Our institute equips its member laboratories with robot arms that learn to handle tools and household objects made for people.
We are opening a framework tender for a five-finger dexterous robotic hand, right-handed, to fit those arms.

1. Quantity and price: 100 hands a year, at no more than €28,000 each.
2. Twenty joints, each driven and controlled on its own. Each gives 0.4 N m continuously and 2 N m for 3 s, and reaches 450 degrees a second in free motion.
3. Payload: 2.5 kg resting on the five fingertips in equal shares, and 10 kg in an enveloping grip. Both are held for as long as the task lasts.
4. Size: at most 320 mm from the arm's face to the longest fingertip. Beyond the knuckles no finger is wider than 25 mm, so that it enters ordinary handles.
5. Mass: at most 2.0 kg, because the arms carry 12 kg.
6. Movement of index, middle and ring finger: knuckles bend at least 95 degrees, and the two joints beyond them at least 80 degrees both ways. Each finger spreads at least 15 degrees both ways once its neighbours make room.
7. Joint angles are known at power-on without a homing move, in steps of 0.1 degree or finer.
8. Arm interface: ISO 9409-1-50-4-M6. Supply: 24 V DC, 10 A at most. Control: Ethernet and RS-485. No cable runs outside the hand beyond its sockets.
9. Surroundings: indoor laboratories, -5 to 60 °C, IP30.
10. Life: 500,000 grasps.
11. Repair: a laboratory technician changes a finger with hand tools, without cutting or soldering a lead. We want few kinds of spare part.
12. The maker is a small precision machine shop. It has €10,000 for moulds and dies for the whole hand, and two fitters.

# The design

## What the payload asks of a joint

Shared by five tips, 2.5 kg is 4.9 N each. A human-sized finger puts its pad about 100 mm from the knuckle, so a straight, level finger needs about 0.5 N m. That is more than the 0.4 N m asked for continuously, so long holds on the motors alone need bent fingers. At 2 N m the same finger stalls at about 20 N.

An enveloping grip presses 98 N on the palm. With the palm's middle 128 mm above the wrist's foot, that is 12.5 N m, or about 15 N m with the hand's own weight.

## Motors in the fingers, not behind them

Tendons would keep the fingers light. But a pulley inside a 25 mm finger has a radius of 12.5 mm at most, so 2 N m pulls 160 N. Twenty joints with a pair of tendons each take forty, and a new finger means tensioning eight of them again. That suits neither the technician nor two fitters.

So each joint has its own motor, and the actuator's case is the finger link. One actuator serves all twenty joints: 2,000 a year of one set of parts, which helps the price and the spares.

## Fitting a drive into a 22.6 mm link

An in-line motor with planetary and bevel gears might be 35 mm long, where this link has 17.3 mm behind its round nose. Three actuators stand one above another between the palm frame and each long fingertip, so the hand would grow by about 53 mm, to about 336 mm.

A motor on the joint axis fails too. Bearing (3), output wheel (3.9) and motor (6.25) make 13.15 mm, and the nose is 13 mm wide outside. The motor therefore lies flat behind the joint, parallel to its axis. It is 15.4 mm across, in a 15.7 mm pocket of a case 18 mm thick. Joints follow each other at 38.8 mm.

## From 9.9 mN m to 2 N m

The motor, wound to order for 24 V, gives 2.1 mN m at 0.25 A and 9.9 mN m for 3 s. Five spur stages give 23/9 × 30/10 × 30/10 × 39/10 × 38/10 = 341. At an assumed efficiency of 0.6 the joint gets 0.43 and 2.02 N m.

Strain-wave sets would have less play. At an assumed €400 each, twenty take €8,000 of a €28,000 hand, so the shop hobs its own gears.

At stall the last wheel sees 2 N m / 7.6 mm = 263 N. Its teeth are module 0.4, in case-hardened 16MnCr5, one piece with the output shaft. A 10 × 15 × 3 ball bearing carries the drive side. The hollow rear journal runs in a bronze gear frame, which also carries one end of each arbor. A magnet in that journal faces a 14-bit sensor, so the angle is read at the joint itself.

## One cheek for torque, one for wires

A yoke in two lapped halves straddles the nose. The drive cheek takes torque through a splined hub, pressed 0.01 mm tight so that it has no play. The idler cheek turns on a hollow pivot, through which power and data pass.

A round cable through that pivot would have to twist through 180 degrees within the link's width. Instead a flat circuit of nine loose leaves lies coiled like a clock spring, 88 mm long. Half a turn changes the strain in its 0.05 mm copper by 0.025 × π / 88 = 0.09%.

Each yoke has four M1.6 screws on a 15 mm square. The drive half alone carries the torque, so at stall one of its two may take 2 N m / 15 mm = 133 N. Two dowels locate it.

## Thumb, little finger and palm

Thumb and little finger need crossed axes. Their last two actuators are turned nose down, so two yokes meet back to back on a 6 mm cross plate. This sets the axes 31 mm apart instead of 38.8, and makes the digit about 4 mm longer from its second axis than a long finger is from its knuckle.

The palm frame is milled from 7075. Three spread actuators stand on its stepped shelf, and each carries its knuckle 26.5 mm higher and 17.65 mm further forward. Ribs in the palm cover pass a grip's force to these actuators.

## Wrist and current

The wrist is 69.5 mm across, because its sleeve closes over the arm's 63 mm flange. Three radial M4 screws hold it to an adapter; 15 N m across 63 mm is about 240 N on one screw.

Twenty stalled motors would turn 20 × 1.18² × 11 = 306 W into heat, above the 240 W supply. The controller therefore holds the hand to 10 A. Each finger has a 5 A fuse on the palm board, and a flat lead with 0.3 mm² of copper a pole.

## A hundred hands, two thousand joints

Cases, lids, yokes and brackets are milled from 7075. The case wall beside the gears is 0.85 mm, and the bearing seat is H6. A die casting would need those faces machined anyway, and its die would take the tooling money.

The six covers all differ. At 100 of each they are sintered in PA12, with no moulds. The five silicone pads are alike, so one small mould, which presses them onto their fingertips, is worth its cost. Motors, bearings, magnets, sockets, dowels and screws are bought.

## Building it and opening it

Bearing, motor, gears and frame drop into the case along one axis. The driver board and coiled jumper follow, then the lid. Each actuator is run by itself before it enters a finger.

Long fingers grow from tip to root: drive half first, then the actuator slid under it, then the hub. The thumb goes on the wrist, the other four fingers on the frame, and four M3 screws from below join the frame to the wrist. Boards, sleeve and adapter come last.

To change a finger, the covers, sleeve, wrist boards and frame come off. Every lead unplugs.

## Check against the tender

- Price, tooling money, two fitters: not costed; quotes and a timed trial build must settle them before release. The shared actuator, hobbed gears and sintered covers serve them.
- Joint torque: 0.43 and 2.02 N m by calculation, the peak not in all twenty joints at once; the efficiency is to be tested, and so is the winding's heat from a 60 °C start: 1.18² × 11 × 3 = 46 J in 3 s.
- Speed: 480 degrees a second unloaded by calculation, to be tested. At rated torque it falls to about 425.
- Fingertip payload: missed with straight, level fingers. The pad is 104 mm from the knuckle, or 0.51 N m, and 108 mm from the thumb's second axis. It holds continuously only within about 80 mm, less an allowance for the finger's own weight.
- 10 kg grip: palm up, the cover's strength and creep are to be tested. Palm down, missed as a long hold: 19.6 N a finger at 38.8 mm is 0.76 N m.
- Length: met, 283 of 320 mm. Finger width: met, 22.6 of 25 mm. Mass: met without brakes, 1,763 of 2,000 g.
- Movement: met. Knuckles bend 109 degrees or more and the outer joints 90 both ways. The tightest spread is the ring finger's, about 21 degrees before it touches the middle finger.
- Angle steps: met, 360 / 16,384 = 0.022 degrees, read absolutely.
- Arm face: met, four M6 on a 50 mm circle and a 31.5 mm spigot. Supply: 24 V; the controller's 10 A limit is to be tested. Ethernet, RS-485: met, on separate pairs of one jack. Hidden cables: met, all run inside.
- IP30: missed as drawn. Folding the little finger opens an 11.6 mm gap between back and palm covers, which needs a shield against a 2.5 mm wire.
- -5 to 60 °C: to be tested. Each motor winding gives off 0.7 W at rated torque.
- 500,000 grasps: to be tested. Where half the coil lies still, its strain doubles. The gears' tooth fatigue must be worked out too.
- Finger change: met, though slow. Spares: met, with one actuator; the ring knuckle's lid differs, and the end joints of the long fingers leave out the jumper's parts.

There is no brake, so the grip relaxes without power, and up to 10 kg can fall on someone. Before release each actuator needs a spring-applied brake on its motor, which also takes over the two long holds missed above, and the hand needs a way to free someone caught in locked fingers. Whether twenty brakes fit the 2.4 mm of finger width and 237 g that the tender leaves, and at what price, is open; the long fingers, now 1 mm apart, must then stand wider. The model still lacks the brakes, the way to free someone and the wider spacing.

Some weak spots stay open. There is no slip clutch: a bare link hitting something hard at full speed puts an estimated 2.3 N m on gears that should bear 2.5. A brake's turning part adds to that blow, so the gears must be checked again with it, and a clutch added if they fall short. The palm cover's heel hangs free and may give 3 mm under 100 N; it needs a rest on the palm frame. The thumb bracket reaches an estimated 310 MPa at stall; its fatigue must be calculated, and its post thickened if that fails. The little finger's spread toward the ring finger ends after 5 to 11 degrees, at the palm cover, though the model allows 24: the cover must be cut back or the range reduced.

design.py (build123d, millimetres) builds the pieces and their assembly, and ends with product, the parts list, where each made piece names the folder of its shop programs. Its other words: bodies: what moves as one, the first standing still; joins: how the copies of a body hold; joints: a tree, each at 0 in the pose drawn; couples: gears, screws, belts and cables; cables: drawn only; order: each copy with the way it comes from, and how far; show: about six seconds of the product at work; stands: false if it is held, hung or bolted down; mounted: what a wall, door or bench holds; part_of: the larger machine; yearly: how many are made in a year; spec: the ratings, loads, sizes and flows of such a product; drives: what moves each axis; tools: tool points with their payload; tolerances: datums, sizes and fits that matter, by piece. Part 1 of 3:

FILE: design.py
"""Five-finger right hand with twenty driven joints. One geared brushless actuator, whose case is the finger link, serves them all."""
import math
from functools import cache

from build123d import *


# ---- The hand: x toward the little finger, y out of the palm, heights of the palm from the top of the wrist
LINK = 38.8  # bending axis to bending axis
SPREAD_Y = -7.1
SPREAD_AT = {"index": (-27.2, 66.1), "middle": (-3.6, 70.1), "ring": (20, 62.1)}  # x, height
KNUCKLE_OUT, KNUCKLE_UP = 17.65, 26.5  # knuckle axis from spread axis
THUMB_AT, THUMB_OUT = (-19, -16.2, 12.8), 41.95  # middle of the first thumb actuator, and on to the second axis
LITTLE_AT, LITTLE_OUT, LITTLE_UP = (15.5, 10, 18.2), 28, 38.1  # middle of the fold actuator, and on to the spread axis
CROSS = 31  # second to third axis of thumb and little finger
FINGERS = ("thumb", "index", "middle", "ring", "little")
LONG = tuple(SPREAD_AT)
AXES = {"thumb": ("swing", "opposition", "bend", "tip"), "little": ("fold", "spread", "bend", "tip"), **{f: ("spread", "knuckle", "bend", "tip") for f in LONG}}
# Angles count from the flat hand; spread and swing count toward the little finger.
POSE = {"thumb": (0, 43, 34, 66), "index": (-12, 15, 24, 22), "middle": (0, 0, 25, 25), "ring": (9, 20, 33, 50), "little": (15, 24, 34, 54)}
BEND = (-90, 90)
RANGE = {"thumb": ((-22, 51), (0, 150), BEND, BEND), "index": ((-35, 24), (0, 115), BEND, BEND), "middle": ((-35, 35), (0, 112), BEND, BEND),
         "ring": ((-24, 35), (0, 109), BEND, BEND), "little": ((0, 60), (-24, 35), BEND, BEND)}  # a spread needs its neighbour moved aside, which the controller sees to; the opposed thumb ends just short of the palm

# ---- Threads: pitch, clearance hole, counterbore, height of the head
THREAD = {1.6: (0.35, 1.8, 3.3, 1.6), 2: (0.4, 2.4, 4.2, 2), 3: (0.5, 3.4, 6, 3), 4: (0.7, 4.5, 7.8, 2.2), 6: (1, 6.6, 11, 4.2)}  # M4 button head, M6 low head (DIN 7984)
SMALL = 1.6  # the screw of the fingers

# ---- Actuator: z is the joint axis, +z the drive side, +x runs from the nose to the base
WIDTH, THICK, NOSE, BASE = 22.6, 18, 13, 26.3
SIDE, HALF, FLANK = WIDTH / 2, THICK / 2, NOSE / 2
DRIVE_SHOULDER, IDLER_SHOULDER, SHOULDER_END = 4.2, 5.5, 9.2  # where the block begins on each side, and where its round corners end
EDGE = 0.6  # chamfer round the side faces and the flanks of the nose
SEAM, SEAM_GAP = -2.6, 0.12  # the lid bears on the gear frame, so the seam stays open
BOLTS, BASE_TAP = 15, 3.4  # square of four screws in every base
LOCATORS, LOCATOR, LOCATOR_OUT = [(7, 3), (-7, 3)], (2, 3), 0.8  # two dowels in every base: y and z, their size, and how far they stand out
DOWEL_PLAY, DOWEL_BLIND = 0.03, 2.3  # every dowel is tight in one piece, and has this play in the others; depth of its hole in a yoke
WIRE_Z, PLUG_WAY = -8.8, (7.4, 2.4)  # middle of the jumper's way, and the slot that passes its plug
ROOM, ROOM_END, ROOM_R, REGISTER = 8.15, 25.4, 1.5, 0.03  # half width, end and corners of the gear room; play of the plates in it
PLATE_X, PLATE_Z, PLATE_T = 5.2, 2.85, 1.3  # motor plate: front edge, underside, thickness
FRAME_Z, FRAME_FLOOR, FRAME_TOP = -4.05, -3.65, -1.45  # gear frame: underside, floor of its wheel pocket, deck
KEEL_Z, KEEL_W, FRAME_POST = -5.2, 4.6, 2.5  # rib under that pocket, for the last two arbors; the four posts
CASE_SCREWS, CASE_SEAT, CASE_TAP = [(6.6, 6.85), (6.6, -6.85)], -5, 3.5
LID_FLOOR, LID_WELL, LID_POST, LID_CORNER = -5.65, -8.8, 2.2, (20.4, 5.8)
JUMPER_W, JUMPER_T = 1.3, 0.77  # the jumper is a flat flexible circuit of nine unbonded leaves, 0.085 each
CHAMBER_R, LINER = 7.2, (14, 0.1)  # it stands on edge, coiled in a round chamber of the lid, under a film
GRIP, GRIP_AT = (0.25, 2), (6.7, -4)  # sleeve on the jumper, which the lid squeezes against the gear frame: wall and length, and where it begins
LID_TROUGHS = [(-9.05, 7.15), (-9.8, 5.15)]  # floor and edge of the rooms for the board's bridges and for its sockets
RELIEF_PLAY, RELIEF_END = 0.2, KNUCKLE_OUT - FLANK - 0.35  # hollow in the lid of the ring finger's knuckle
BUSH_D, BUSH_FLANGE, BUSH_Z = 9, 9.8, -6.85  # bearing of the idler pivot; its flange takes the idler cheek's thrust
MOTOR_D, MOTOR_L, MOTOR_ROOM, MOTOR_FOOT, MOTOR_SHAFT, MOTOR_PILOT = 15.4, 6.25, 0.15, 0.8, 1, 3.5
ROTOR_D, ROTOR_L, ROTOR_Z, AIR_GAP = 7, 3.4, 1.6, 0.15  # inner rotor
LEAD_AT, LEAD_NOTCH, LEAD_TAB, TAB_ROOM = (ROOM_END - ROOM_R, -4.1), 2.2, 2 * ROOM_R, 1.3  # the motor's lead leaves a tab of its foot, through open notches in plate, frame and board
BEARING, BEARING_SHOULDER, SHAFT_END = (10, 15, 3), 11, 7  # 6700 on the drive side of the output shaft
REAR_D, REAR_BORE, REAR_Z, REAR_SHOULDER = 5.7, 4.7, -2.95, 6.5  # its hollow rear journal, which runs in the gear frame
MAGNET_D, MAGNET_H, MAGNET_Z, HOLDER_TOP, GLUE = 2.5, 1.5, -1.95, 0.3, 0.05  # 1.1 of aluminium round the magnet keeps its field out of the steel
BOARD_THIN, BOARD_PLAY = 0.8, 0.05  # of the small boards
ENCODER_Z, ENCODER_T = -3.85, 0.6  # the encoder board lies sunk in the gear frame
ENCODER_X, ENCODER_W, ENCODER_R, ENCODER_PARTS = (-7, 2.9), 7, 1.6, (-5.1, 3, -2.4)  # encoder board; place, diameter and floor of its capacitors' room
DRIVER_Z, DRIVER_SCREW, DRIVER_PIN, DRIVER_BOSS, PIN_D = -7.9, (18.7, 3.6), (10.7, -6.4), (3, 2), 1
BUS_IN, MOTOR_PLUG, FLEX_PLUG, BUS_OUT = (23.3, 0.65), (15.25, -2.4), (11.05, 0.2), (15.2, -4.3)  # three sockets on the open side of the driver board, and one toward the gear frame
FLEX_PADS, FLEX_DIP, FLEX_GROOVE, FLEX_ROOM = (0.4, 1.2), (8.3, 3.1), (2, 0.15), 3.2  # the encoder's flex runs in a groove from its pads to where it turns round the board's edge
PLUG_MOUTH, PLUG_HIGH = 2.4, 1.75  # Hirose DF52, of the motor's lead
BUS_TAB, BUS_STACK = (5.9, 2.9), 0.8  # Hirose BM24, of the bus: the jumper's end that carries the plug, and its height over the board
BUS_WINDOW, BUS_WINDOW_Z, BUS_WINDOW_END = 7, (-10.4, -6), 21.6  # flat tweezers reach through the lid's base here, and pinch plug and board together

# ---- Gears, motor first: module, teeth of pinion and wheel, bearing of each pinion's axis from its wheel's
STAGES = [(0.3, 9, 23, -74), (0.3, 10, 30, 145), (0.3, 10, 30, 44), (0.3, 10, 39, -24.5), (0.4, 10, 38, -1)]  # 340.9 to 1
SHIFT, BACKLASH, PRESSURE = 0.5, 0.02, 25  # pinions are shifted out and wheels in, and the last two meshes bear 2.5 N m at the joint; each gear is thinned by the backlash
TOPPED = 0.16  # modules taken off the pinions' tips, which leaves them a land of a quarter module or more to harden
PINION_Z = [(1.75, 2.8), (0.15, 1.8), (-1.25, 0.2), (-3.55, -1.15), (-1.5, 2.75)]  # faces of the five pinions
WHEEL_Z = [(1.8, 2.7), (0.2, 1.35), (-1.15, 0), (-3.55, -1.5), (-1.25, 2.65)]  # faces of the five wheels; the motor pinion stands 0.4 clear of the second
JOURNAL, ARBOR_D = {0.3: 2, 0.4: 3}, {0.3: 2.3, 0.4: 3.3}  # by the pinion's module; the arbors' bodies lie under its roots, so that the hob runs out
SPLINE, SPLINE_PLAY = {0.3: (2.6, 3.2, 0.62), 0.4: (3.45, 4.25, 0.83)}, 0.02  # each pinion's teeth run on, turned down, through ten slots in its wheel: bore, outside, slot
MOTOR_KNURL = MOTOR_SHAFT + 0.09  # over the ridges that bite into the motor pinion
JOURNAL_PLAY, JOURNAL_LONG, WHEEL_ROOM = 0.03, 2, 0.1
END_PLAY, MILLED_LENGTH, GROUND_LENGTH = 0.1, 0.02, 0.01  # of each arbor and of the output shaft; plus or minus on the lengths that set it, three milled and one ground at most
PRESS = 0.04  # interference of bush and pivot
LEAD_IN, SEAT_LEAD_IN, BLIND_LEAD_IN = 0.2, 0.3, 0.4  # the last on the journals that the gear frame comes down on

# ---- Yoke, in the actuator's coordinates with the joint straight
YOKE, YOKE_T, CHEEK_Z = LINK - BASE, 3, 7
DRIVE_CHEEK, IDLER_CHEEK, DRIVE_FLARE, IDLER_FLARE, YOKE_BEVEL = 3.5, 4.8, 4, 2.8, 1
HEAD_SEAT = YOKE_T - THREAD[SMALL][3]  # metal under the head of a sunk M1.6
LAP, LAP_PLAY = (SEAM, 5.3), (0.02, 0.1)  # the two halves overlap between these heights, the drive half underneath; gaps along and across
YOKE_HOLE, YOKE_HOLE_Y = 2.6, -4.9
DIMPLE, DIMPLE_AT = (4.8, 2.4, 0.4), (-4.2, -8.9)  # in one edge of the idler cheek: length, width, depth; x and z
HUB_TEETH, HUB_D, HUB_PRESS = (0.3, 15, 0.3), 5, 0.01  # involute spline: module, teeth, shift; it is this much tight on its flanks and across its tips
HUB_BORE, HUB_PULLER = 2.5, (3, 2)  # the hub screw passes the bore, whose mouth has a thread to pull the hub by: size and depth
SOCKET_BORE, HUB_FOOT, SOCKET_Z, SOCKET_FLOOR = 4.1, 5, 4.9, 4.4  # the hub's end, the end of the shaft's spline, and the chip room below
HUB_SCREW, HUB_WASHER, HUB_Z = 2, (2.2, 5, 0.3), 9
PIVOT_D, PIVOT_BORE, PIVOT_PLAY, PIVOT_FLOOR, PIVOT_END = 8, 6.6, 0.07, -10, LID_FLOOR - 0.05
PIVOT_NOTCH = (-1.8, WIRE_Z + PLUG_WAY[1] / 2)  # it is open toward the cheek's tunnel beyond this x and below this height
SPOOL_HUB, SPOOL_OFFSET, SPOOL_PLAY, SPOOL_PEG, SPOOL_PEG_AT = 6.4, 0.7, 0.2, (2, 0.7), (1.5, 0.8)  # the spool stands in the pivot, and its peg in the cheek
SPOOL_GROOVE, SPOOL_PITCH, SPOOL_START, SPOOL_PINCH = 1.8, 10, 140, 0.05  # its flat helical groove, to whose shape the jumper is cut, pinches that against the pivot's bore

# ---- Brackets
BRACKET_T, LITTLE_CORNER = 3, 1.5
KNUCKLE_GROOVE, THUMB_GROOVE = (2.8, 3.4), (2.4, 2.3)  # ways of the jumpers: width and depth
CROSS_T, CROSS_NARROW, CROSS_GROOVE = CROSS - 2 * YOKE, 21, (0.6, 0.5)
CROSS_BOARD, CROSS_LEDGE, CROSS_REACH, CROSS_R, CROSS_PLUG = 9.8, 0.7, -9.4, 1.6, -3  # board in the cross plate, its ledge, end and corners of its two pockets, place of its sockets
POST_T, POST_R, POST_BLEND = 4, 3, 5.1  # upright of the bracket that carries the second thumb actuator, its lower corners, and the bridge's blends into it
BRIDGE_RIB = (11, 1.5)  # width and height of the rib along that bridge, which swings under the index finger's root screws
FOOT_REBATE, FOOT_LUG = (1.4, 1.4), (8.5, 8)  # depth and height of the gap under the thumb foot's back edge
FOOT_SCREWS, FOOT_PINS = [(-22.5, -0.5), (-14.5, -0.5), (-17.5, -16.2)], [(-18.5, -0.5), (-18.5, -23.7)]
FOOT_GRIP = 2.4  # metal under the heads of the thumb's root screws

# ---- Fingertip: z along the finger from its base, +y the pad
TIP_ROWS = [(0, 20, 17.5, 5.5), (2.5, 19.98, 17.4, 5.5), (5.5, 19.9, 17.1, 5.5), (10, 19.5, 15.9, 5.5), (14, 18.6, 13.8, 5.2), (17, 17.2, 11, 4.6), (19.2, 15.2, 7.6, 3.4), (20.5, 12.8, 4.2, 1.95), (21, 10.4, 1.6, 0.75)]  # height, width, thickness, corner
PAD_Y, PAD_Z, PAD_R = 1.5, 5.5, 2.5  # seat of the pad
PAD_KEY, PAD_KEY_Z, PAD_KEY_DEPTH = (11, 5), 12, 2.5  # pocket that keys the pad
TENON, TENON_R, TENON_PLAY = (12.4, 11.2, 4.6), 2.5, 0.05
TIP_SCREWS, TIP_SCREW_Z, TIP_SEAT = 7.6, 2.6, 7
TIP_PLATE_T, END_PLATE_T, END_SCREW = 3, 1.2, (2.4, 4)  # the last: head and length of the end plate's countersunk screws

# ---- Wrist
WRIST_D, WRIST_H, WRIST_EDGE, WRIST_BORE, WRIST_CEILING = 69.5, 73.8, 0.4, 54, 52  # bore and ceiling
FLANGE_D, FLANGE_PCD, FLANGE_SPIGOT, FLANGE_PIN = 63, 50, 31.5, 6  # ISO 9409-1-50-4-M6
ADAPTER_Z, ADAPTER_TOP, ADAPTER_BORE, ADAPTER_PLAY, ADAPTER_TAP = 1.8, 11.4, 22, 0.04, 6.5
RADIAL_Z, RADIAL_ANGLES, RADIAL_SEAT = 4.7, (60, 180, 300), 32.4
CLOCK_PIN, CLOCK_AT, BOLT_ROOM = (2, 6), (0, 29.2), (11, 2.2)  # dowel that lets the wrist on one way only; room for the heads of the flange bolts, up to ISO 4762
WRIST_SEAM, SEAM_EDGE, SPIGOT_D, SPIGOT_L, SPIGOT_PLAY = 48, 0.2, 63, 8, 0.1  # the top stands in the sleeve
SLEEVE_Z, SLEEVE_ANGLES, SLEEVE_SINK = 44, (0, 45, 135, 180), 4.7  # countersunk M2
FOOT_RING, RING_GROOVE = 9.6, (0.5, 0.25)  # seam of the foot ring, which is turned in one with the sleeve
TRUNK_X, TRUNK_Y, TRUNK_WAY, THUMB_WAY = 4, (-14.3, 0.4), 6.4, 7.5  # slot for the trunk and its plug, 15.3 x 2, through wrist and sole; hole for the thumb's lead
PORT_X, PORT_Z, JACK_TOP, JACK_Y, POWER_AT = 29.2, (12.3, 34), 30, 7.5, (-8.5, 21.5)
JACK_BODY, JACK_BEZEL, POWER_THREAD, POWER_DEPTH, POWER_NOSE = (14.6, 15.4, 14), 16.6, 8, 7, (0.6, 3.8)
POCKET_R = 2.05  # inside corners of notch and port window, left by the cutter
NOTCH_DEPTH, NOTCH_X, TROUGH_DEPTH = 17.6, (-29.8, -12.9), 2.2
STANDOFF_AT = [(21 * math.cos(math.radians(a)), 21 * math.sin(math.radians(a))) for a in (70, 160, 310)]
BOARD_D, BOARD_T, BOARD_HOLE, LEAD_WAY, CORE_HOLE, CORE_PITCH, CORE_ROWS = 52, 1.6, 3.2, 7, 1.15, 4.6, (14, 17.4, 20.6)  # the last three: where the trunk's cores are soldered in
LINK_AT, LINK_END, ETHERNET_AT, INLET_AT, SERIAL_AT = (-15, 9), (-7.2, 17.6), (-4, -18.3), (1, 6), (7.6, -3.4)  # sockets on the two boards
HEXAGON_STANDOFF_MALE_M = 3  # both threads, major diameter
HEXAGON_STANDOFF_MALE_PITCH = 0.5  # thread pitch
HEXAGON_STANDOFF_MALE_L = 8  # length of the hexagon, the height that it gives
HEXAGON_STANDOFF_MALE_STUD = 6  # stud length
HEXAGON_STANDOFF_MALE_AF = 5.5  # width across flats
HEXAGON_STANDOFF_MALE_DEPTH = 6  # female thread depth
STANDOFF_L, STANDOFF_STUD = HEXAGON_STANDOFF_MALE_L, HEXAGON_STANDOFF_MALE_STUD

# ---- Palm frame
WALL_Y, FRAME_FRONT, LIP_Y = (-21.3, LITTLE_AT[1] - BASE), SPREAD_Y + SIDE, 10.5
SOLE_X, SOLE_T, WEB_X, WALL_END = (-9.2, 24.5), 6.4, (-0.2, 2), 25.5
SHELF_Z, MIDDLE_SUNK, FRAME_R, ACCESS, WEB_NOTCH = 32.6, 2, 3.1, 3.5, 6
FRAME_SCREWS, FRAME_PINS, FRAME_PIN = [(-5, -18), (-5, -9), (20, -11), (20, 0)], [(-5, -13.5), (20, -5.5)], (3, 8)
PALM_BOARD, PALM_BOARD_AT, PALM_BOARD_SCREWS, PALM_BOARD_BOSS = (38, 24, 1), (7, 42.5), [(-8.5, 41), (22.3, 33.2)], 1.2
TRUNK_PLUG, FINGER_PLUGS = (-2.8, -6.8), {"index": (-13.5, 5.9), "thumb": (-4.9, 5.9), "middle": (3.7, 5.9), "ring": (12.3, 5.9), "little": (12.3, -2.9)}  # on the palm board
WINDOW_AT, WINDOW = (TRUNK_X, 20.7), (3.8, 18.4)  # where the leads pass to the palm board

# ---- Covers
COVER_WALL, COVER_PLAY, CHEEK_BEND = 1.8, 0.4, 85  # the last: how far a knuckle bends before its finger lies across its neighbour
BACK_ROWS = [(3.7, -32, 33.5, -29.4), (15.5, -36.3, 36.3, -30), (28, -38.6, 37.6, -30), (45, -39.7, 37.2, -30), (55, -39.5, 36.1, -29.9),
             (63, -39.1, 34.9, -29), (79, -37.7, 31.5, -27), (90, -36.6, 28.4, -25.7), (100, -35.6, 25.5, -24.6)]  # height, thumb side, other side, back
BACK_FACET, BACK_FRONT, BACK_SIDE_TOP, BACK_INNER, SCALLOP = 28.7, (4, -5), (60, 56), -22.8, 29.3
BACK_RIM, PALM_BLEND = 0.8, 1.5  # round the back cover's upper and lower rim, and round the palm cover's openings
BACK_SCREWS = [(-1, -18.6, 36.2), (-1, -9, 36.2), (1, -18.8, 20)]  # side, y, height
PALM_X, PALM_Y, PALM_ROUND = (-36.5, 28.5), (6.6, 22), 3
PALM_TOPS, PALM_FALL = [(-36.5, -5, 81), (-5, 28.5, 77)], 6.3  # from x, to x, height; how much lower the top is at the front
PALM_HUMP = (16, 84)  # under the middle finger: width and height
PALM_SCREWS, PALM_SEAT, THUMB_RECESS = [(1.5, 39), (-9.3, 39)], 12.5, 15.5
PALM_RIB_Z, PALM_RIB_PLAY, PALM_SOLID = 54, 0.25, 70  # cross rib, its gap to the spread actuators, and where the hollow ends
FOLD_WINDOW = (13, 6.5, 30.5)  # inner edge, bottom, top; as wide as the full fold needs
CAP_SKIRT, BLOCK_OUT = 1, 38.2  # side walls of the knuckle covers and the little-finger cover, thick enough to sinter
CAP_TOP, CAP_BACK, CAP_STEP, CAP_SCREWS = 39.5, -15.4, -14.25, [(-6, 23.1), (6, 23.1)]  # knuckle cover, from the spread axis
CAP_TAPER = (7, 21)  # half width at its foot, and where the middle cover is full again
CAP_GRIP, BACK_GRIP = 1.4, 1  # of a knuckle cover and of the back cover under a screw's head
BLOCK_BACK, BLOCK_Z, BLOCK_WALL_TOP = -14.4, (7.8, 64.2), 48  # little-finger cover, from the fold axis
BLOCK_CREASE, BLOCK_SLOPES, BLOCK_ROUNDS = (21, 45), (4, 2.4), (2.6, 1.4)  # its back falls away outward and upward from this place, by these angles; its front and back edges
BLOCK_KNEE = 26.5  # its quarter round meets the side wall here, below the bracket's deck
BLOCK_SCREWS, BLOCK_SEAT = [(-3.2, 18), (3.2, 18)], 19

UP, DOWN = (Align.CENTER, Align.CENTER, Align.MIN), (Align.CENTER, Align.CENTER, Align.MAX)
CORNERS = [(a * BOLTS / 2, b * BOLTS / 2) for a in (1, -1) for b in (1, -1)]
SHELF_TOP = {f: z - BASE for f, (x, z) in SPREAD_AT.items()}


def polar(r, degrees, about=(0, 0)):
    return about[0] + r * math.cos(math.radians(degrees)), about[1] + r * math.sin(math.radians(degrees))


GEAR_AT = [(0, 0)]  # axes of the motor, the four arbors and the output
for stage in reversed(STAGES):
    GEAR_AT.insert(0, polar(stage[0] * (stage[1] + stage[2]) / 2, stage[3], GEAR_AT[0]))
MOTOR_AT, ARBOR_AT = GEAR_AT[0], GEAR_AT[1:-1]
MOTOR_Z, POST_AT = PLATE_Z + PLATE_T, (ROOM_END - ROOM_R, ROOM - ROOM_R)
FOOT_T = NOTCH_DEPTH + THUMB_AT[2] - BASE


# ================================================================ features that many pieces share
def seat(at, out):
    """The place of a hole or a screw: its z points out of the work."""
    return Location(Plane(at, z_dir=out))


def level(z):
    return Plane.XY.offset(z)


def front(y):
    """A sketch plane at y with x to the right and z up; it extrudes toward -y."""
    return Plane.XZ.offset(-y)


def block(x, y, z, mode=Mode.ADD):
    with Locations((min(x), min(y), min(z))):
        Box(abs(x[1] - x[0]), abs(y[1] - y[0]), abs(z[1] - z[0]), align=Align.MIN, mode=mode)


def patch(x, y, radius=0, mode=Mode.ADD):
    with Locations((sum(x) / 2, sum(y) / 2)):
        size = abs(x[1] - x[0]), abs(y[1] - y[0])
        RectangleRounded(*size, radius, mode=mode) if radius else Rectangle(*size, mode=mode)


def rod(d, z0, z1, at=(0, 0), mode=Mode.ADD):
    with Locations((*at, min(z0, z1))):
        Cylinder(d / 2, abs(z1 - z0), align=UP, mode=mode)


def bore(d, depth):
    Cylinder(d / 2, depth, align=DOWN, mode=Mode.SUBTRACT)


def tapped(m, depth, blind=True):
    bore(m, depth)
    if blind:
        bore(m - THREAD[m][0], depth + 3 * THREAD[m][0])


def counterbored(m, through, sunk=None):
    bore(THREAD[m][1], through)
    bore(THREAD[m][2], sunk or THREAD[m][3])


def plug_way(place, depth):
    """A slot that passes a bus plug; the place's x lies along the slot, and its z points out of the work."""
    with BuildSketch() as slot:
        SlotOverall(*PLUG_WAY)
    extrude(place * slot.sketch, -depth, mode=Mode.SUBTRACT)


def frame(at, x, z):
    return Location(Plane(at, x_dir=x, z_dir=z))


def base_dowels(place):
    """Where the dowels enter the piece that an actuator at this place stands on."""
    return [place * seat((BASE, y, z), (-1, 0, 0)) for y, z in LOCATORS]


def yoke_dowels(place):
    """Where the dowels enter the piece that a yoke at this place stands on."""
    return [place * seat((-YOKE, y, z), (1, 0, 0)) for y, z in LOCATORS]


def dowel_holes(places, depth, tight=False):
    with Locations(*places):
        bore(LOCATOR[0] + DOWEL_PLAY * (not tight), depth)


def near(vertices, *points):
    return [min(vertices, key=lambda v: math.dist((v.X, v.Y), p)) for p in points]


def rim(part, z):
    """The edges of the outer outlines of the flat faces at height z."""
    return ShapeList(e for f in part.faces().filter_by(Plane.XY) if abs(f.center().Z - z) < 1e-6 for e in f.outer_wire().edges())


def opening(part, z):
    """The edges of the holes and pockets in the flat faces at height z."""
    return [e for f in part.faces().filter_by(Plane.XY) if abs(f.center().Z - z) < 1e-6 for wire in f.inner_wires() for e in wire.edges()]


def mouth(part, d, z):
    """The edge of a bore at height z."""
    return [e for e in part.edges().filter_by(GeomType.CIRCLE) if abs(e.radius - d / 2) < 1e-6 and abs(e.arc_center.Z - z) < 1e-6]


def teeth(module, count, shift, outside=None, thinned=BACKLASH):
    """An involute spur gear with a tooth on +x."""
    pitch, angle, step = module * count / 2, math.radians(PRESSURE), 360 / count
    base, root, tip = pitch * math.cos(angle), pitch + module * (shift - 1.25), (outside or tip_d(module, count, shift)) / 2
    involute = lambda r: math.tan(a := math.acos(min(base / r, 1))) - a
    half = lambda r: math.degrees((module * (math.pi / 2 + 2 * shift * math.tan(angle)) - thinned) / (2 * pitch) + involute(pitch) - involute(r))
    start = max(base, root)
    with BuildLine(mode=Mode.PRIVATE) as tooth:
        for side in (-1, 1):
            ThreePointArc(*[polar(r, side * half(r)) for r in (start, (start + tip) / 2, tip)])
            if root < base:
                Line(polar(root, side * half(base)), polar(base, side * half(base)))
        Line(polar(tip, -half(tip)), polar(tip, half(tip)))
        Line(polar(root, half(start)), polar(root, step - half(start)))
    return Face(Wire([edge.rotate(Axis.Z, k * step) for k in range(count) for edge in tooth.edges()]))


def tip_d(module, count, shift):
    return module * (count + 2 + 2 * shift - 2 * TOPPED * (shift > 0))


# ================================================================ the actuator
def nose_outline(half, end, corner=0):
    with BuildSketch() as outline:
        Circle(half)
        patch((0, end), (-half, half))
        if corner:
            fillet(outline.vertices().group_by(Axis.X)[-1], corner)
    return outline.sketch


def shoulder_outline(start):
    with BuildSketch() as outline:
        patch((start, BASE), (-HALF, HALF))
        fillet(outline.vertices().group_by(Axis.X)[0], SHOULDER_END - start)
    return outline.sketch


def gear_room(play=0):
    return nose_outline(ROOM - play, ROOM_END - play, ROOM_R - play)


def plate_outline(play):
    with BuildSketch() as outline:
        patch((PLATE_X + play, ROOM_END - play), (play - ROOM, ROOM - play), ROOM_R - play)
    return outline.sketch


def link_half(side, seam, shoulder):
    """The outside of the case (side 1) or of the lid (side -1)."""
    before = lambda edges, x: edges.filter_by(lambda e: e.center().X < x - 1e-6)
    with BuildPart() as body:
        extrude(level(seam) * nose_outline(HALF, DRIVE_SHOULDER), side * FLANK - seam)
        chamfer(before(rim(body, side * FLANK), DRIVE_SHOULDER), EDGE)
        block((DRIVE_SHOULDER, BASE), (-HALF, HALF), (seam, side * FLANK))
        extrude(level(side * FLANK) * shoulder_outline(shoulder), side * (SIDE - FLANK))
        chamfer(before(rim(body, side * SIDE), BASE), EDGE)
    return body.part


def base_holes(z):
    with Locations(*[seat((BASE, y, z), (1, 0, 0)) for y in (-BOLTS / 2, BOLTS / 2)]):
        tapped(SMALL, BASE_TAP)


def make_actuator_case():
    (_, outer, wide), body = BEARING, link_half(1, SEAM, DRIVE_SHOULDER)
    with BuildPart() as case:
        add(body)
        extrude(level(SEAM) * gear_room(), PLATE_Z - SEAM, mode=Mode.SUBTRACT)
        chamfer(opening(case, SEAM), SEAT_LEAD_IN)
        rod(outer, PLATE_Z, PLATE_Z + wide, mode=Mode.SUBTRACT)
        chamfer(mouth(case, outer, PLATE_Z), SEAT_LEAD_IN)
        rod(outer - 1.4, PLATE_Z, PLATE_Z + wide + 0.15, mode=Mode.SUBTRACT)  # only the outer ring touches
        rod(SHAFT_END + 0.3, PLATE_Z, FLANK, mode=Mode.SUBTRACT)
        extrude(level(PLATE_Z) * plate_outline(0), PLATE_T, mode=Mode.SUBTRACT)
        rod(MOTOR_D + 2 * MOTOR_ROOM, MOTOR_Z, MOTOR_Z + MOTOR_L + MOTOR_ROOM, MOTOR_AT, Mode.SUBTRACT)
        rod(LEAD_TAB, MOTOR_Z, MOTOR_Z + TAB_ROOM, LEAD_AT, Mode.SUBTRACT)
        with Locations(*[seat((x, y, MOTOR_Z), (0, 0, -1)) for x, y in CASE_SCREWS]):
            tapped(SMALL, CASE_TAP)
        base_holes(BOLTS / 2)
        dowel_holes([seat((BASE, y, z), (1, 0, 0)) for y, z in LOCATORS], BASE - ROOM_END + ROOM_R)
    return case.part


def lid_well():
    """The lid's inside behind the posts of the case screws, less the corners that the base screws enter."""
    start, (corner, waist) = CASE_SCREWS[0][0] + LID_POST, LID_CORNER
    with BuildSketch() as well:
        patch((start, corner), (-ROOM, ROOM))
        patch((start, ROOM_END), (-waist, waist))
        inward = near(well.vertices(), (corner, waist), (corner, -waist))
        fillet([v for v in well.vertices() if v not in inward], 1.3)
        fillet(near(well.vertices(), (corner, waist), (corner, -waist)), 0.9)
    return well.sketch


def lid_room():
    """The well, the jumper's chamber, and the neck between them."""
    (x, y), well = CASE_SCREWS[0], lid_well()
    with BuildSketch() as room:
        add(well)
        Circle(CHAMBER_R)
        patch((0, x + LID_POST), (LID_POST - y, y - LID_POST))
        fillet(near(room.vertices(), *[(x + dx, side * (y - LID_POST)) for dx in (-1, LID_POST) for side in (1, -1)]), 1.5)
    return room.sketch


def make_actuator_lid():
    top, well = SEAM - SEAM_GAP, lid_well()
    body = link_half(-1, top, IDLER_SHOULDER)
    with BuildPart() as lid:
        add(body)
        extrude(level(FRAME_Z) * gear_room(), top - FRAME_Z, mode=Mode.SUBTRACT)  # register on the gear frame
        chamfer(opening(lid, top), SEAT_LEAD_IN)
        extrude(level(LID_FLOOR) * lid_room(), FRAME_Z - LID_FLOOR, mode=Mode.SUBTRACT)  # the jumper lies coiled in the nose
        extrude(level(LID_WELL) * well, LID_FLOOR - LID_WELL, mode=Mode.SUBTRACT)  # well of the driver board
        for floor, edge in LID_TROUGHS:
            with BuildSketch(level(floor)):
                add(well)
                patch((0, BASE), (edge, HALF), mode=Mode.SUBTRACT)
            extrude(amount=LID_WELL - floor, mode=Mode.SUBTRACT)
        rod(FLEX_ROOM, LID_TROUGHS[-1][0], LID_FLOOR, (FLEX_DIP[0] + FLEX_ROOM / 4, FLEX_DIP[1]), Mode.SUBTRACT)  # the encoder's flex turns round the board here
        rod(BUSH_D, -FLANK, LID_FLOOR, mode=Mode.SUBTRACT)
        with Locations(*[seat((x, y, -SIDE), (0, 0, -1)) for x, y in CASE_SCREWS]):
            counterbored(SMALL, SIDE + FRAME_Z, SIDE + CASE_SEAT)
        with BuildSketch(Plane.YZ.offset(BASE)):  # window of the bus plug
            patch((BUS_IN[1] - BUS_WINDOW / 2, BUS_IN[1] + BUS_WINDOW / 2), BUS_WINDOW_Z, PLUG_WAY[1] / 2)
        extrude(amount=BUS_WINDOW_END - BASE, mode=Mode.SUBTRACT)
        base_holes(-BOLTS / 2)
    return lid.part


def middle_root():
    """The middle finger's spread axis as (y, z) of the ring finger's knuckle actuator, with that finger spread fully toward it."""
    x, z = (m - r for m, r in zip(SPREAD_AT["middle"], SPREAD_AT["ring"]))
    across, up = polar(math.hypot(x, z), math.degrees(math.atan2(z, x)) + RANGE["ring"][0][0])
    return KNUCKLE_UP - up, across


def make_relieved_lid():
    """Of the ring finger's knuckle: one edge is hollowed, to pass over the higher root of the middle finger."""
    plain = make_actuator_lid()
    with BuildPart() as lid:
        add(plain)
        with BuildSketch(Plane.YZ.offset(BASE)):
            with Locations(middle_root()):
                Circle(HALF + RELIEF_PLAY)
        extrude(amount=RELIEF_END - BASE, mode=Mode.SUBTRACT)
    return lid.part


def make_pivot_bush():
    with BuildPart() as bush:
        rod(BUSH_D + PRESS, -FLANK, LID_FLOOR)
        chamfer(rim(bush, LID_FLOOR), LEAD_IN)
        rod(BUSH_FLANGE, BUSH_Z, -FLANK)
        rod(PIVOT_D, BUSH_Z, LID_FLOOR, mode=Mode.SUBTRACT)
    return bush.part


def lead_notch():
    with BuildSketch() as notch:
        SlotCenterPoint((ROOM_END, LEAD_AT[1]), LEAD_AT, LEAD_NOTCH)
    return notch.sketch


def plate_holes(low, high):
    for at, (module, *_) in zip(ARBOR_AT, STAGES[1:]):
        rod(JOURNAL[module], low, high, at, Mode.SUBTRACT)
    for at in CASE_SCREWS:
        rod(SMALL + 0.1, low, high, at, Mode.SUBTRACT)
    extrude(level(low) * lead_notch(), high - low, mode=Mode.SUBTRACT)


def make_motor_plate():
    with BuildPart() as plate:
        with BuildSketch(level(PLATE_Z)) as outline:
            add(plate_outline(REGISTER))
            Circle(BEARING[1] / 2 + 0.05, mode=Mode.SUBTRACT)
            fillet(near(outline.vertices(), (PLATE_X, ROOM / 2), (PLATE_X, -ROOM / 2)), 0.3)
        extrude(amount=PLATE_T)
        plate_holes(PLATE_Z, MOTOR_Z)
        rod(MOTOR_PILOT, PLATE_Z, MOTOR_Z, MOTOR_AT, Mode.SUBTRACT)
    return plate.part


def encoder_outline(play=0):
    (start, end), half = ENCODER_X, ENCODER_W / 2
    with BuildSketch() as outline:
        patch((start - play, end + play), (-half - play, half + play), ENCODER_R + play)
    return outline.sketch


def flex_groove():
    with BuildSketch() as groove:
        SlotCenterPoint((Vector(FLEX_PADS) + Vector(FLEX_DIP)) / 2, FLEX_DIP, FLEX_GROOVE[0])
    return groove.sketch


def make_gear_frame():
    (*_, third, fourth), (module, _, count, _), board = ARBOR_AT, STAGES[3], DRIVER_Z + BOARD_THIN
    x, room, floor = ENCODER_PARTS
    with BuildPart() as deck:
        extrude(level(FRAME_Z) * gear_room(REGISTER), FRAME_TOP - FRAME_Z)
        with BuildSketch(level(FRAME_TOP)):  # posts that carry the motor plate
            with Locations(*CASE_SCREWS, POST_AT, (POST_AT[0], -POST_AT[1])):
                Circle(FRAME_POST / 2)
        extrude(amount=PLATE_Z - FRAME_TOP)
        with BuildSketch(level(FRAME_FLOOR)):  # pocket of the fourth stage
            with Locations(fourth):
                Circle(tip_d(module, count, -SHIFT) / 2 + WHEEL_ROOM)
            with Locations(third):
                Circle(tip_d(*STAGES[3][:2], SHIFT) / 2 + 2 * WHEEL_ROOM)
        extrude(amount=PLATE_Z - FRAME_FLOOR, mode=Mode.SUBTRACT)
        with BuildSketch(level(KEEL_Z)):
            SlotCenterPoint((Vector(third) + Vector(fourth)) / 2, fourth, KEEL_W)
        extrude(amount=FRAME_Z - KEEL_Z)
        plate_holes(KEEL_Z, PLATE_Z)
        rod(REAR_D, FRAME_Z, FRAME_TOP, mode=Mode.SUBTRACT)
        extrude(level(FRAME_Z) * encoder_outline(BOARD_PLAY), ENCODER_Z + ENCODER_T - FRAME_Z, mode=Mode.SUBTRACT)
        extrude(level(FRAME_Z) * flex_groove(), FLEX_GROOVE[1], mode=Mode.SUBTRACT)
        rod(room, FRAME_Z, floor, (x, 0), Mode.SUBTRACT)
        for at, d in zip((DRIVER_SCREW, DRIVER_PIN), DRIVER_BOSS):
            rod(d, board, FRAME_Z, at)
        rod(PIN_D, DRIVER_Z + 0.1, board, DRIVER_PIN)
        with Locations(seat((*DRIVER_SCREW, board), (0, 0, -1))):
            tapped(SMALL, FRAME_TOP - board, blind=False)
    return deck.part


def make_motor_stator():
    """The housing with its bearings and the wound stack, on a foot with the Hall sensors and the thermistor."""
    with BuildPart() as stator:
        rod(MOTOR_D, 0, MOTOR_L)
        rod(LEAD_TAB - 0.2, 0, MOTOR_FOOT, [a - b for a, b in zip(LEAD_AT, MOTOR_AT)])
        rod(MOTOR_PILOT - 0.02, 0.1 - PLATE_T, 0)
        rod(ROTOR_D + 2 * AIR_GAP, ROTOR_Z - AIR_GAP, ROTOR_Z + ROTOR_L + AIR_GAP, mode=Mode.SUBTRACT)
        rod(MOTOR_SHAFT + 0.04, -PLATE_T, MOTOR_L, mode=Mode.SUBTRACT)
    return stator.part


def make_motor_rotor():
    with BuildPart() as rotor:
        rod(ROTOR_D, ROTOR_Z, ROTOR_Z + ROTOR_L)
        rod(MOTOR_SHAFT, PINION_Z[0][0] - MOTOR_Z, MOTOR_L)
        rod(MOTOR_KNURL, *[z - MOTOR_Z for z in PINION_Z[0]])
        chamfer(rotor.edges().group_by(Axis.Z)[0], LEAD_IN)
    return rotor.part


def make_motor_pinion():
    (module, count, *_), (low, high) = STAGES[0], PINION_Z[0]
    with BuildPart() as pinion:
        extrude(level(low) * teeth(module, count, SHIFT), high - low, (0, 0, 1))
        rod(MOTOR_SHAFT, low, high, mode=Mode.SUBTRACT)
    return pinion.part

def arbor_steps(k):
    """The plain lengths of arbor k (0 to 3) as (diameter, from, to): journal, body, body, journal."""
    module, faces, in_pocket = STAGES[k + 1][0], PINION_Z[k + 1] + WHEEL_Z[k], k > 1
    journal, body = JOURNAL[module] - JOURNAL_PLAY, ARBOR_D[module]
    foot, head = (FRAME_FLOOR if in_pocket else FRAME_TOP) + END_PLAY / 2, PLATE_Z - END_PLAY / 2
    end = KEEL_Z + END_PLAY / 2 if in_pocket else foot - JOURNAL_LONG
    return [(journal, end, foot), (body, foot, min(faces)), (body, max(faces), head), (journal, head, MOTOR_Z - 1.5 * END_PLAY)]


def arbor(k):
    (module, count, *_), (low, high), (under, over) = STAGES[k + 1], PINION_Z[k + 1], WHEEL_Z[k]
    with BuildPart() as shaft:
        extrude(level(low) * teeth(module, count, SHIFT), high - low, (0, 0, 1))
        with BuildSketch(level(under)):
            add(teeth(module, count, SHIFT))
            Circle(SPLINE[module][1] / 2, mode=Mode.INTERSECT)
        extrude(amount=over - under, dir=(0, 0, 1))
        for d, z0, z1 in arbor_steps(k):
            rod(d, z0, z1)
        chamfer(shaft.edges().group_by(Axis.Z)[0], BLIND_LEAD_IN)
        chamfer(shaft.edges().group_by(Axis.Z)[-1], LEAD_IN)
    return shaft.part


def make_first_arbor():
    return arbor(0)


def make_second_arbor():
    return arbor(1)


def make_third_arbor():
    return arbor(2)


def make_fourth_arbor():
    return arbor(3)


def spline_slots(k):
    """In wheel k, for the pinion on its arbor."""
    module, count, *_ = STAGES[k + 1]
    _, outside, wide = SPLINE[module]
    with BuildSketch() as slots:
        with PolarLocations(0, count // 2, angular_range=180):
            Rectangle(outside + 2 * SPLINE_PLAY, wide)
    return slots.sketch


def wheel(k):
    (module, _, count, _), (low, high), hole = STAGES[k], WHEEL_Z[k], SPLINE[STAGES[k + 1][0]][0]
    with BuildPart() as gear:
        extrude(teeth(module, count, -SHIFT), high - low, (0, 0, 1))
        rod(hole, 0, high - low, mode=Mode.SUBTRACT)
        chamfer(mouth(gear, hole, high - low), LEAD_IN)
        extrude(spline_slots(k), high - low, (0, 0, 1), mode=Mode.SUBTRACT)
    return gear.part


def make_first_wheel():
    return wheel(0)


def make_fine_wheel():  # of the second and third stage
    return wheel(1)


def make_fourth_wheel():
    return wheel(3)


def hub_socket():
    """What the broach takes out of output shaft and drive cheek."""
    with BuildSketch() as socket:
        add(teeth(*HUB_TEETH, HUB_D + 0.1, HUB_PRESS))
        Circle((HUB_D - HUB_PRESS) / 2, mode=Mode.INTERSECT)
    return socket.sketch


OUTPUT_STEPS = [(REAR_D - JOURNAL_PLAY, REAR_Z, FRAME_TOP + END_PLAY), (REAR_SHOULDER, FRAME_TOP + END_PLAY, WHEEL_Z[-1][0]),
                (BEARING_SHOULDER, WHEEL_Z[-1][1], PLATE_Z), (BEARING[0], PLATE_Z, PLATE_Z + BEARING[2]), (SHAFT_END, PLATE_Z + BEARING[2], CHEEK_Z)]


def make_output_shaft():
    (module, _, count, _), (low, high) = STAGES[-1], WHEEL_Z[-1]
    with BuildPart() as shaft:
        extrude(level(low) * teeth(module, count, -SHIFT), high - low, (0, 0, 1))
        for d, z0, z1 in OUTPUT_STEPS:
            rod(d, z0, z1)
        chamfer(rim(shaft, REAR_Z) + rim(shaft, CHEEK_Z), LEAD_IN)
        chamfer(rim(shaft, PLATE_Z + BEARING[2]), SEAT_LEAD_IN)
        rod(SOCKET_BORE, SOCKET_FLOOR, CHEEK_Z, mode=Mode.SUBTRACT)
        chamfer(mouth(shaft, SOCKET_BORE, CHEEK_Z), SEAT_LEAD_IN)
        extrude(level(SOCKET_Z) * hub_socket(), CHEEK_Z - SOCKET_Z, (0, 0, 1), mode=Mode.SUBTRACT)
        rod(HUB_SCREW, REAR_Z, SOCKET_FLOOR, mode=Mode.SUBTRACT)
        rod(REAR_BORE, REAR_Z, HOLDER_TOP, mode=Mode.SUBTRACT)
    return shaft.part


def ring(size, outer):
    d, big, wide = size
    with BuildPart() as race:
        rod(big if outer else d + 0.3 * (big - d), 0, wide)
        rod(d + 0.32 * (big - d) if outer else d, 0, wide, mode=Mode.SUBTRACT)
        if outer:
            for z in (0, wide - 0.1):
                rod(d + 0.7 * (big - d), z, z + 0.1, mode=Mode.SUBTRACT)
    return race.part


def make_front_bearing_outer():
    return ring(BEARING, True)


def make_front_bearing_inner():
    return ring(BEARING, False)


def make_magnet_holder():
    with BuildPart() as holder:
        rod(REAR_BORE - GLUE, MAGNET_Z, HOLDER_TOP)
        chamfer(rim(holder, HOLDER_TOP), SEAT_LEAD_IN)
        rod(MAGNET_D + GLUE, MAGNET_Z, MAGNET_Z + MAGNET_H, mode=Mode.SUBTRACT)
    return holder.part


def make_encoder_magnet():
    with BuildPart() as magnet:
        rod(MAGNET_D, 0, MAGNET_H)
    return magnet.part


def make_encoder_board():
    with BuildPart() as board:
        extrude(encoder_outline(), ENCODER_T)
    return board.part


def make_driver_board():
    with BuildPart() as board:
        with BuildSketch():
            add(lid_well())
            offset(amount=-0.2)
            with Locations(DRIVER_SCREW):
                Circle(THREAD[SMALL][1] / 2, mode=Mode.SUBTRACT)
            with Locations(DRIVER_PIN):
                Circle(PIN_D / 2 + BOARD_PLAY, mode=Mode.SUBTRACT)
            patch((LID_CORNER[0] + 0.6, BASE + 2), (-HALF, LEAD_AT[1] + 0.7), 0.8, Mode.SUBTRACT)  # the motor's lead turns under the board here
        extrude(amount=BOARD_THIN)
    return board.part


# ================================================================ yoke, hub and pivot
def cheek_outline(neck, flare):
    under = YOKE_T - YOKE
    with BuildSketch() as outline:
        Circle(neck)
        patch((under, 0), (-neck, neck))
        patch((-YOKE, under), (-HALF, HALF))
        chamfer(near(outline.vertices(), (under, HALF), (under, -HALF)), YOKE_BEVEL)
        fillet(near(outline.vertices(), (under, neck), (under, -neck)), flare)
    return outline.sketch


def yoke_half(side, neck, flare):
    """A cheek with its share of the base. side: 1 for the drive half, -1 for the idler half."""
    under, split, (along, across) = YOKE_T - YOKE, HEAD_SEAT - YOKE, LAP_PLAY
    end, step = LAP[::side]
    screws = [(y, z) for y, z in CORNERS if z * side > 0]
    with BuildPart() as half:
        block((-YOKE, under), (-HALF, HALF), (end + side * across / 2, side * CHEEK_Z))
        chamfer(half.edges().filter_by(Axis.Z).group_by(Axis.X)[-1], YOKE_BEVEL)
        block((split, 0) if side > 0 else (-YOKE, split + along), (-HALF, HALF), (end, step + side * across / 2), Mode.SUBTRACT)  # the other half laps here
        extrude(level(side * CHEEK_Z) * cheek_outline(neck, flare), side * (SIDE - CHEEK_Z))
        chamfer([e for e in rim(half, side * SIDE) if e.center().X > 0.1 - YOKE], EDGE - 0.2)
        with BuildSketch(Plane.YZ.offset(split)):  # the heads of the screws lie in open notches
            with Locations(*[(y + math.copysign(1.5, y), z) for y, z in screws]):
                SlotCenterToCenter(3, THREAD[SMALL][2])
        extrude(amount=YOKE, mode=Mode.SUBTRACT)
        with Locations(*[seat((-YOKE, y, z), (-1, 0, 0)) for y, z in screws]):
            bore(THREAD[SMALL][1], YOKE_T)
        with Locations(seat((-YOKE, YOKE_HOLE_Y, 0), (-1, 0, 0))):
            bore(YOKE_HOLE, YOKE_T)
        dowel_holes([seat((-YOKE, y, z), (-1, 0, 0)) for y, z in LOCATORS], DOWEL_BLIND, tight=side > 0)  # through the drive half, blind in the idler half
    return half.part


def make_yoke():
    """The drive half."""
    half = yoke_half(1, DRIVE_CHEEK, DRIVE_FLARE)
    with BuildPart() as yoke:
        add(half)
        rod(SOCKET_BORE, CHEEK_Z, SIDE, mode=Mode.SUBTRACT)
        rod(HUB_WASHER[1] + 0.1, HUB_Z, SIDE, mode=Mode.SUBTRACT)
        chamfer(mouth(yoke, SOCKET_BORE, HUB_Z), LEAD_IN)
        extrude(level(CHEEK_Z) * hub_socket(), HUB_Z - CHEEK_Z, (0, 0, 1), mode=Mode.SUBTRACT)
    return yoke.part


def make_idler_yoke():
    half = yoke_half(-1, IDLER_CHEEK, IDLER_FLARE)
    with BuildPart() as yoke:
        add(half)
        rod(PIVOT_D, PIVOT_FLOOR, -CHEEK_Z, mode=Mode.SUBTRACT)
        rod(SPOOL_PEG[0] + SPOOL_PLAY, PIVOT_FLOOR - SPOOL_PEG[1] - 0.1, PIVOT_FLOOR, SPOOL_PEG_AT, Mode.SUBTRACT)
        plug_way(frame((-YOKE, 0, WIRE_Z), (0, 1, 0), (-1, 0, 0)), YOKE - PIVOT_D / 4)  # the jumper runs in this tunnel
        with BuildSketch(front(IDLER_CHEEK)):
            with Locations(DIMPLE_AT):
                SlotOverall(*DIMPLE[:2])
        extrude(amount=DIMPLE[2], mode=Mode.SUBTRACT)
    return yoke.part


def make_hub():
    with BuildPart() as hub:
        rod(HUB_D, HUB_FOOT, HUB_Z)
        chamfer(hub.edges().filter_by(GeomType.CIRCLE), SEAT_LEAD_IN)
        extrude(level(HUB_FOOT) * teeth(*HUB_TEETH, HUB_D + 0.1, 0), HUB_Z - HUB_FOOT, (0, 0, 1), mode=Mode.INTERSECT)
        rod(HUB_BORE, HUB_FOOT, HUB_Z, mode=Mode.SUBTRACT)
        with Locations((0, 0, HUB_Z)):
            tapped(*HUB_PULLER, blind=False)
    return hub.part


def make_hub_washer():
    """ISO 7089 M2"""
    hole, outside, thick = HUB_WASHER
    with BuildPart() as washer:
        rod(outside, 0, thick)
        rod(hole, 0, thick, mode=Mode.SUBTRACT)
    return washer.part


def make_idler_pivot():
    beyond, below = PIVOT_NOTCH
    with BuildPart() as pivot:
        rod(PIVOT_D + PRESS, PIVOT_FLOOR, -CHEEK_Z)
        rod(PIVOT_D - PIVOT_PLAY, -CHEEK_Z, PIVOT_END)
        chamfer(rim(pivot, PIVOT_FLOOR), SEAT_LEAD_IN)
        rod(PIVOT_BORE, PIVOT_FLOOR, PIVOT_END, mode=Mode.SUBTRACT)
        chamfer(rim(pivot, PIVOT_END) + opening(pivot, PIVOT_END), LEAD_IN)
        block((-PIVOT_D, beyond), (-PIVOT_D, PIVOT_D), (PIVOT_FLOOR, below), Mode.SUBTRACT)
    return pivot.part


SPOOL_FLOOR = PIVOT_BORE / 2 - JUMPER_T + SPOOL_PINCH
SPOOL_R = (SPOOL_FLOOR + PIVOT_BORE / 2) / 2  # of the jumper's middle in the groove


def make_jumper_spool():
    """The jumper's coil winds on its hub, and its groove holds the coil's inner end. The hub stands off centre, so that the jumper runs off it straight into the groove."""
    shoulder = PIVOT_END + SPOOL_PLAY / 2
    with BuildPart() as spool:
        rod(PIVOT_BORE - SPOOL_PLAY, PIVOT_FLOOR, shoulder)
        chamfer(rim(spool, PIVOT_FLOOR), SEAT_LEAD_IN)
        with BuildLine(mode=Mode.PRIVATE) as helix:
            Helix(SPOOL_PITCH, SPOOL_PITCH * 7 / 8, SPOOL_R)
        path = Pos(0, 0, PIVOT_FLOOR - SPOOL_PITCH / 8) * Rot(0, 0, SPOOL_START) * helix.edge()
        with BuildSketch(Plane(path @ 0, x_dir=(*polar(1, SPOOL_START), 0), z_dir=path % 0)):
            Rectangle(2 * (SPOOL_R - SPOOL_FLOOR), SPOOL_GROOVE)
        sweep(path=path, is_frenet=True, mode=Mode.SUBTRACT)
        rod(SPOOL_HUB, shoulder, FRAME_Z - LINER[1] - SPOOL_PLAY, (-SPOOL_OFFSET, 0))
        chamfer(rim(spool, FRAME_Z - LINER[1] - SPOOL_PLAY), SEAT_LEAD_IN)
        rod(SPOOL_PEG[0], PIVOT_FLOOR - SPOOL_PEG[1], PIVOT_FLOOR, SPOOL_PEG_AT)
    return spool.part


def make_jumper_grip():
    wall, long = GRIP
    with BuildPart() as grip:
        with BuildSketch():
            RectangleRounded(JUMPER_W + 2 * wall, JUMPER_T + 2 * wall, wall)
            Rectangle(JUMPER_W, JUMPER_T, mode=Mode.SUBTRACT)
        extrude(amount=long)
    return grip.part


def make_chamber_liner():
    with BuildPart() as liner:
        rod(LINER[0], 0, LINER[1])
    return liner.part


# ================================================================ brackets
STANDING, LYING = frame((0, 0, 0), (0, 0, -1), (0, -1, 0)), frame((0, 0, 0), (0, -1, 0), (0, 0, -1))  # an actuator with its base down, and with its base to the back
ON_KNUCKLE, ON_POST = frame((0, KNUCKLE_OUT, KNUCKLE_UP), (0, -1, 0), (1, 0, 0)), Pos(0, THUMB_OUT, 0) * LYING  # where the three kinds of bracket carry their actuators
ON_DECK = Pos(LITTLE_OUT, 0, LITTLE_AT[2] + LITTLE_UP) * STANDING
FOLD_YOKE = Pos(0, 0, LITTLE_AT[2]) * LYING * Rot(0, 0, 90)
CROSS_YOKES = frame((0, 0, -CROSS / 2), (0, 0, -1), (1, 0, 0)), frame((0, 0, CROSS / 2), (0, 0, 1), (0, 1, 0))
TIP_YOKE = frame((0, 0, -TIP_PLATE_T - YOKE), (0, 0, -1), (1, 0, 0))
ON_PALM = {**{f: Pos(x, SPREAD_Y, z) * STANDING for f, (x, z) in SPREAD_AT.items()}, "thumb": Pos(THUMB_AT) * STANDING, "little": Pos(LITTLE_AT) * LYING}


def make_knuckle_bracket():
    """From the spread axis: it stands on the spread yoke and carries the knuckle actuator by its base."""
    face, top = KNUCKLE_OUT - BASE, KNUCKLE_UP + HALF
    back = face - BRACKET_T
    with BuildPart() as bracket:
        block((-HALF, HALF), (face, SIDE), (YOKE, KNUCKLE_UP - HALF - 0.2))
        with BuildSketch(front(face)):
            Polygon((-HALF, YOKE), (HALF, YOKE), (SIDE, KNUCKLE_UP - HALF - 1), (SIDE, top), (-SIDE, top), (-SIDE, KNUCKLE_UP - HALF - 1), align=None)
        extrude(amount=BRACKET_T)
        with Locations(*[seat((x, y, YOKE), (0, 0, -1)) for x, y in CORNERS]):
            tapped(SMALL, KNUCKLE_UP - HALF - 0.2 - YOKE, blind=False)
        with Locations(*[seat((x, back, KNUCKLE_UP + z), (0, -1, 0)) for x, z in CORNERS]):
            counterbored(SMALL, BRACKET_T)
        with Locations(*[seat((x, back, z), (0, -1, 0)) for x, z in CAP_SCREWS]):
            tapped(SMALL, BRACKET_T, blind=False)
        with BuildSketch(level(YOKE)):  # the jumper runs back in this groove
            SlotCenterPoint((0, -HALF / 2), (0, -WIRE_Z), KNUCKLE_GROOVE[0])
        extrude(amount=KNUCKLE_GROOVE[1], mode=Mode.SUBTRACT)
        plug_way(frame((WIRE_Z, back, KNUCKLE_UP), (0, 0, 1), (0, -1, 0)), BRACKET_T)
        dowel_holes(yoke_dowels(STANDING), LOCATOR_OUT + 0.2)
        dowel_holes(base_dowels(ON_KNUCKLE), BRACKET_T, tight=True)
    return bracket.part


POST_FACE = THUMB_OUT - BASE


def make_thumb_bracket():
    """From the middle of the first thumb actuator: a bridge that lies on that yoke, and a post that carries the second actuator."""
    back, top, (wide, deep) = POST_FACE - POST_T, YOKE + BRACKET_T, THUMB_GROOVE
    with BuildPart() as bracket:
        with BuildSketch(level(YOKE)) as bridge:
            patch((-HALF, HALF), (-SIDE, POST_FACE))
            patch((-WIDTH, WIDTH), (back, POST_FACE))
            fillet(near(bridge.vertices(), (-HALF, back), (HALF, back)), POST_BLEND)
            fillet(bridge.vertices().group_by(Axis.Y)[0], 1)
        extrude(amount=BRACKET_T)
        block((-WIDTH, WIDTH), (back, POST_FACE), (-SIDE, YOKE))
        with BuildSketch(front(POST_FACE)) as post:  # it is widest beside the plug's way
            Polygon((-HALF, -SIDE), (HALF, -SIDE), (SIDE, 0), (SIDE, YOKE), (HALF, top), (-HALF, top), (-SIDE, YOKE), (-SIDE, 0), align=None)
            fillet(post.vertices().group_by(Axis.Y)[0], POST_R)
        extrude(amount=POST_FACE + SIDE, mode=Mode.INTERSECT)
        block((-BRIDGE_RIB[0] / 2, BRIDGE_RIB[0] / 2), (-SIDE, POST_FACE), (top, top + BRIDGE_RIB[1]))
        with Locations(*[(x, y, top) for x, y in CORNERS]):
            tapped(SMALL, BRACKET_T, blind=False)
        with Locations(*[seat((x, back, z), (0, -1, 0)) for x, z in CORNERS]):
            counterbored(SMALL, POST_T, POST_T - HEAD_SEAT)
        plug_way(frame((0, POST_FACE, -WIRE_Z), (1, 0, 0), (0, 1, 0)), POST_T)
        with BuildSketch(front(POST_FACE)):  # the jumper turns over in this slot
            SlotCenterPoint((0, (YOKE + deep - wide / 2 - WIRE_Z) / 2), (0, -WIRE_Z), wide)
        extrude(amount=POST_FACE + WIRE_Z + wide / 2, mode=Mode.SUBTRACT)
        dowel_holes(yoke_dowels(STANDING), BRACKET_T)
        dowel_holes(base_dowels(ON_POST), POST_T, tight=True)
    return bracket.part


def make_thumb_foot():
    """From the top of the wrist: it lies on the floor of the notch, and the first thumb actuator stands on it."""
    x, y, _ = THUMB_AT
    floor, (length, high), (deep, gap) = -NOTCH_DEPTH, FOOT_LUG, FOOT_REBATE
    with BuildPart() as foot:
        with BuildSketch(level(floor)):
            patch((x - HALF, x + HALF), (y - SIDE, y + SIDE + 1))
        extrude(amount=FOOT_T)
        with BuildSketch(level(floor)) as lug:
            patch((x - HALF, x + HALF), (y + SIDE + 0.1, y + SIDE + length))
            fillet(lug.vertices().group_by(Axis.Y)[-1], 3)
        extrude(amount=high)
        block((x - HALF, x + HALF), (y - SIDE, y - SIDE + deep), (floor, floor + gap), Mode.SUBTRACT)
        with Locations(*[seat((x + a, y + b, floor), (0, 0, -1)) for a, b in CORNERS]):
            counterbored(SMALL, FOOT_T, FOOT_T - FOOT_GRIP)
        plug_way(Pos(x, y - WIRE_Z, floor + FOOT_T), FOOT_T)
        with Locations(*[(*at, floor + high) for at in FOOT_SCREWS]):
            tapped(3, high, blind=False)
        dowel_holes([(*at, floor + high) for at in FOOT_PINS], high)
        dowel_holes(base_dowels(ON_PALM["thumb"]), FOOT_T, tight=True)
    return foot.part


LITTLE_DECK = LITTLE_AT[2] + LITTLE_UP - BASE


def make_little_bracket():
    """From the fold axis, at the top of the wrist: an angle on the fold yoke that carries the spread actuator."""
    z, under = LITTLE_AT[2], LITTLE_DECK - BRACKET_T
    with BuildPart() as bracket:
        with BuildSketch(front(SIDE)) as outline:
            patch((YOKE, YOKE + BRACKET_T), (z - SIDE, LITTLE_DECK))
            patch((YOKE, LITTLE_OUT + HALF), (under, LITTLE_DECK))
            fillet(near(outline.vertices(), (YOKE, LITTLE_DECK)), LITTLE_CORNER)
        extrude(amount=WIDTH)
        with Locations(*[seat((YOKE, y, z + dz), (-1, 0, 0)) for y, dz in CORNERS]):
            tapped(SMALL, BRACKET_T, blind=False)
        with Locations(*[seat((YOKE, y, h), (-1, 0, 0)) for y, h in BLOCK_SCREWS]):
            tapped(2, BRACKET_T, blind=False)
        with Locations(*[seat((LITTLE_OUT + x, y, under), (0, 0, -1)) for x, y in CORNERS]):
            counterbored(SMALL, BRACKET_T)
        plug_way(frame((YOKE, 0, z - WIRE_Z - 0.6), (0, 1, 0), (-1, 0, 0)), 2 * BRACKET_T)  # ways of the jumper
        plug_way(Pos(LITTLE_OUT, -WIRE_Z, LITTLE_DECK), BRACKET_T)
        dowel_holes(yoke_dowels(FOLD_YOKE), BRACKET_T)
        dowel_holes(base_dowels(ON_DECK), BRACKET_T, tight=True)
    return bracket.part


def make_cross_plate():
    """Between two yokes that stand back to back, their axes crossed: along x below it, along y above."""
    half, (wide, deep), room, under = CROSS_T / 2, CROSS_GROOVE, CROSS_BOARD / 2 + 2 * BOARD_PLAY, CROSS_BOARD / 2 - CROSS_LEDGE
    with BuildPart() as plate:
        for way, size in ((-1, (WIDTH, CROSS_NARROW)), (1, (CROSS_NARROW, WIDTH))):
            with BuildSketch(level(way * wide / 2)):
                RectangleRounded(*size, 1)
            extrude(amount=way * (half - wide / 2))
        with BuildSketch():
            RectangleRounded(CROSS_NARROW - 2 * deep, CROSS_NARROW - 2 * deep, 1)
        extrude(amount=wide / 2, both=True)
        with Locations(*[(x, y, half) for x, y in CORNERS]):
            tapped(SMALL, CROSS_T, blind=False)
        with BuildSketch(level(-BOARD_THIN / 2)):  # the board drops into the upper pocket, and each pocket reaches to its yoke's tunnel
            patch((-room, room), (CROSS_REACH, room), CROSS_R)
        extrude(amount=CROSS_T, mode=Mode.SUBTRACT)
        with BuildSketch(level(-BOARD_THIN / 2)):
            patch((CROSS_REACH, under), (-under, under), CROSS_R)
        extrude(amount=-CROSS_T, mode=Mode.SUBTRACT)
        dowel_holes([p for place in CROSS_YOKES for p in yoke_dowels(place)], CROSS_T)
    return plate.part
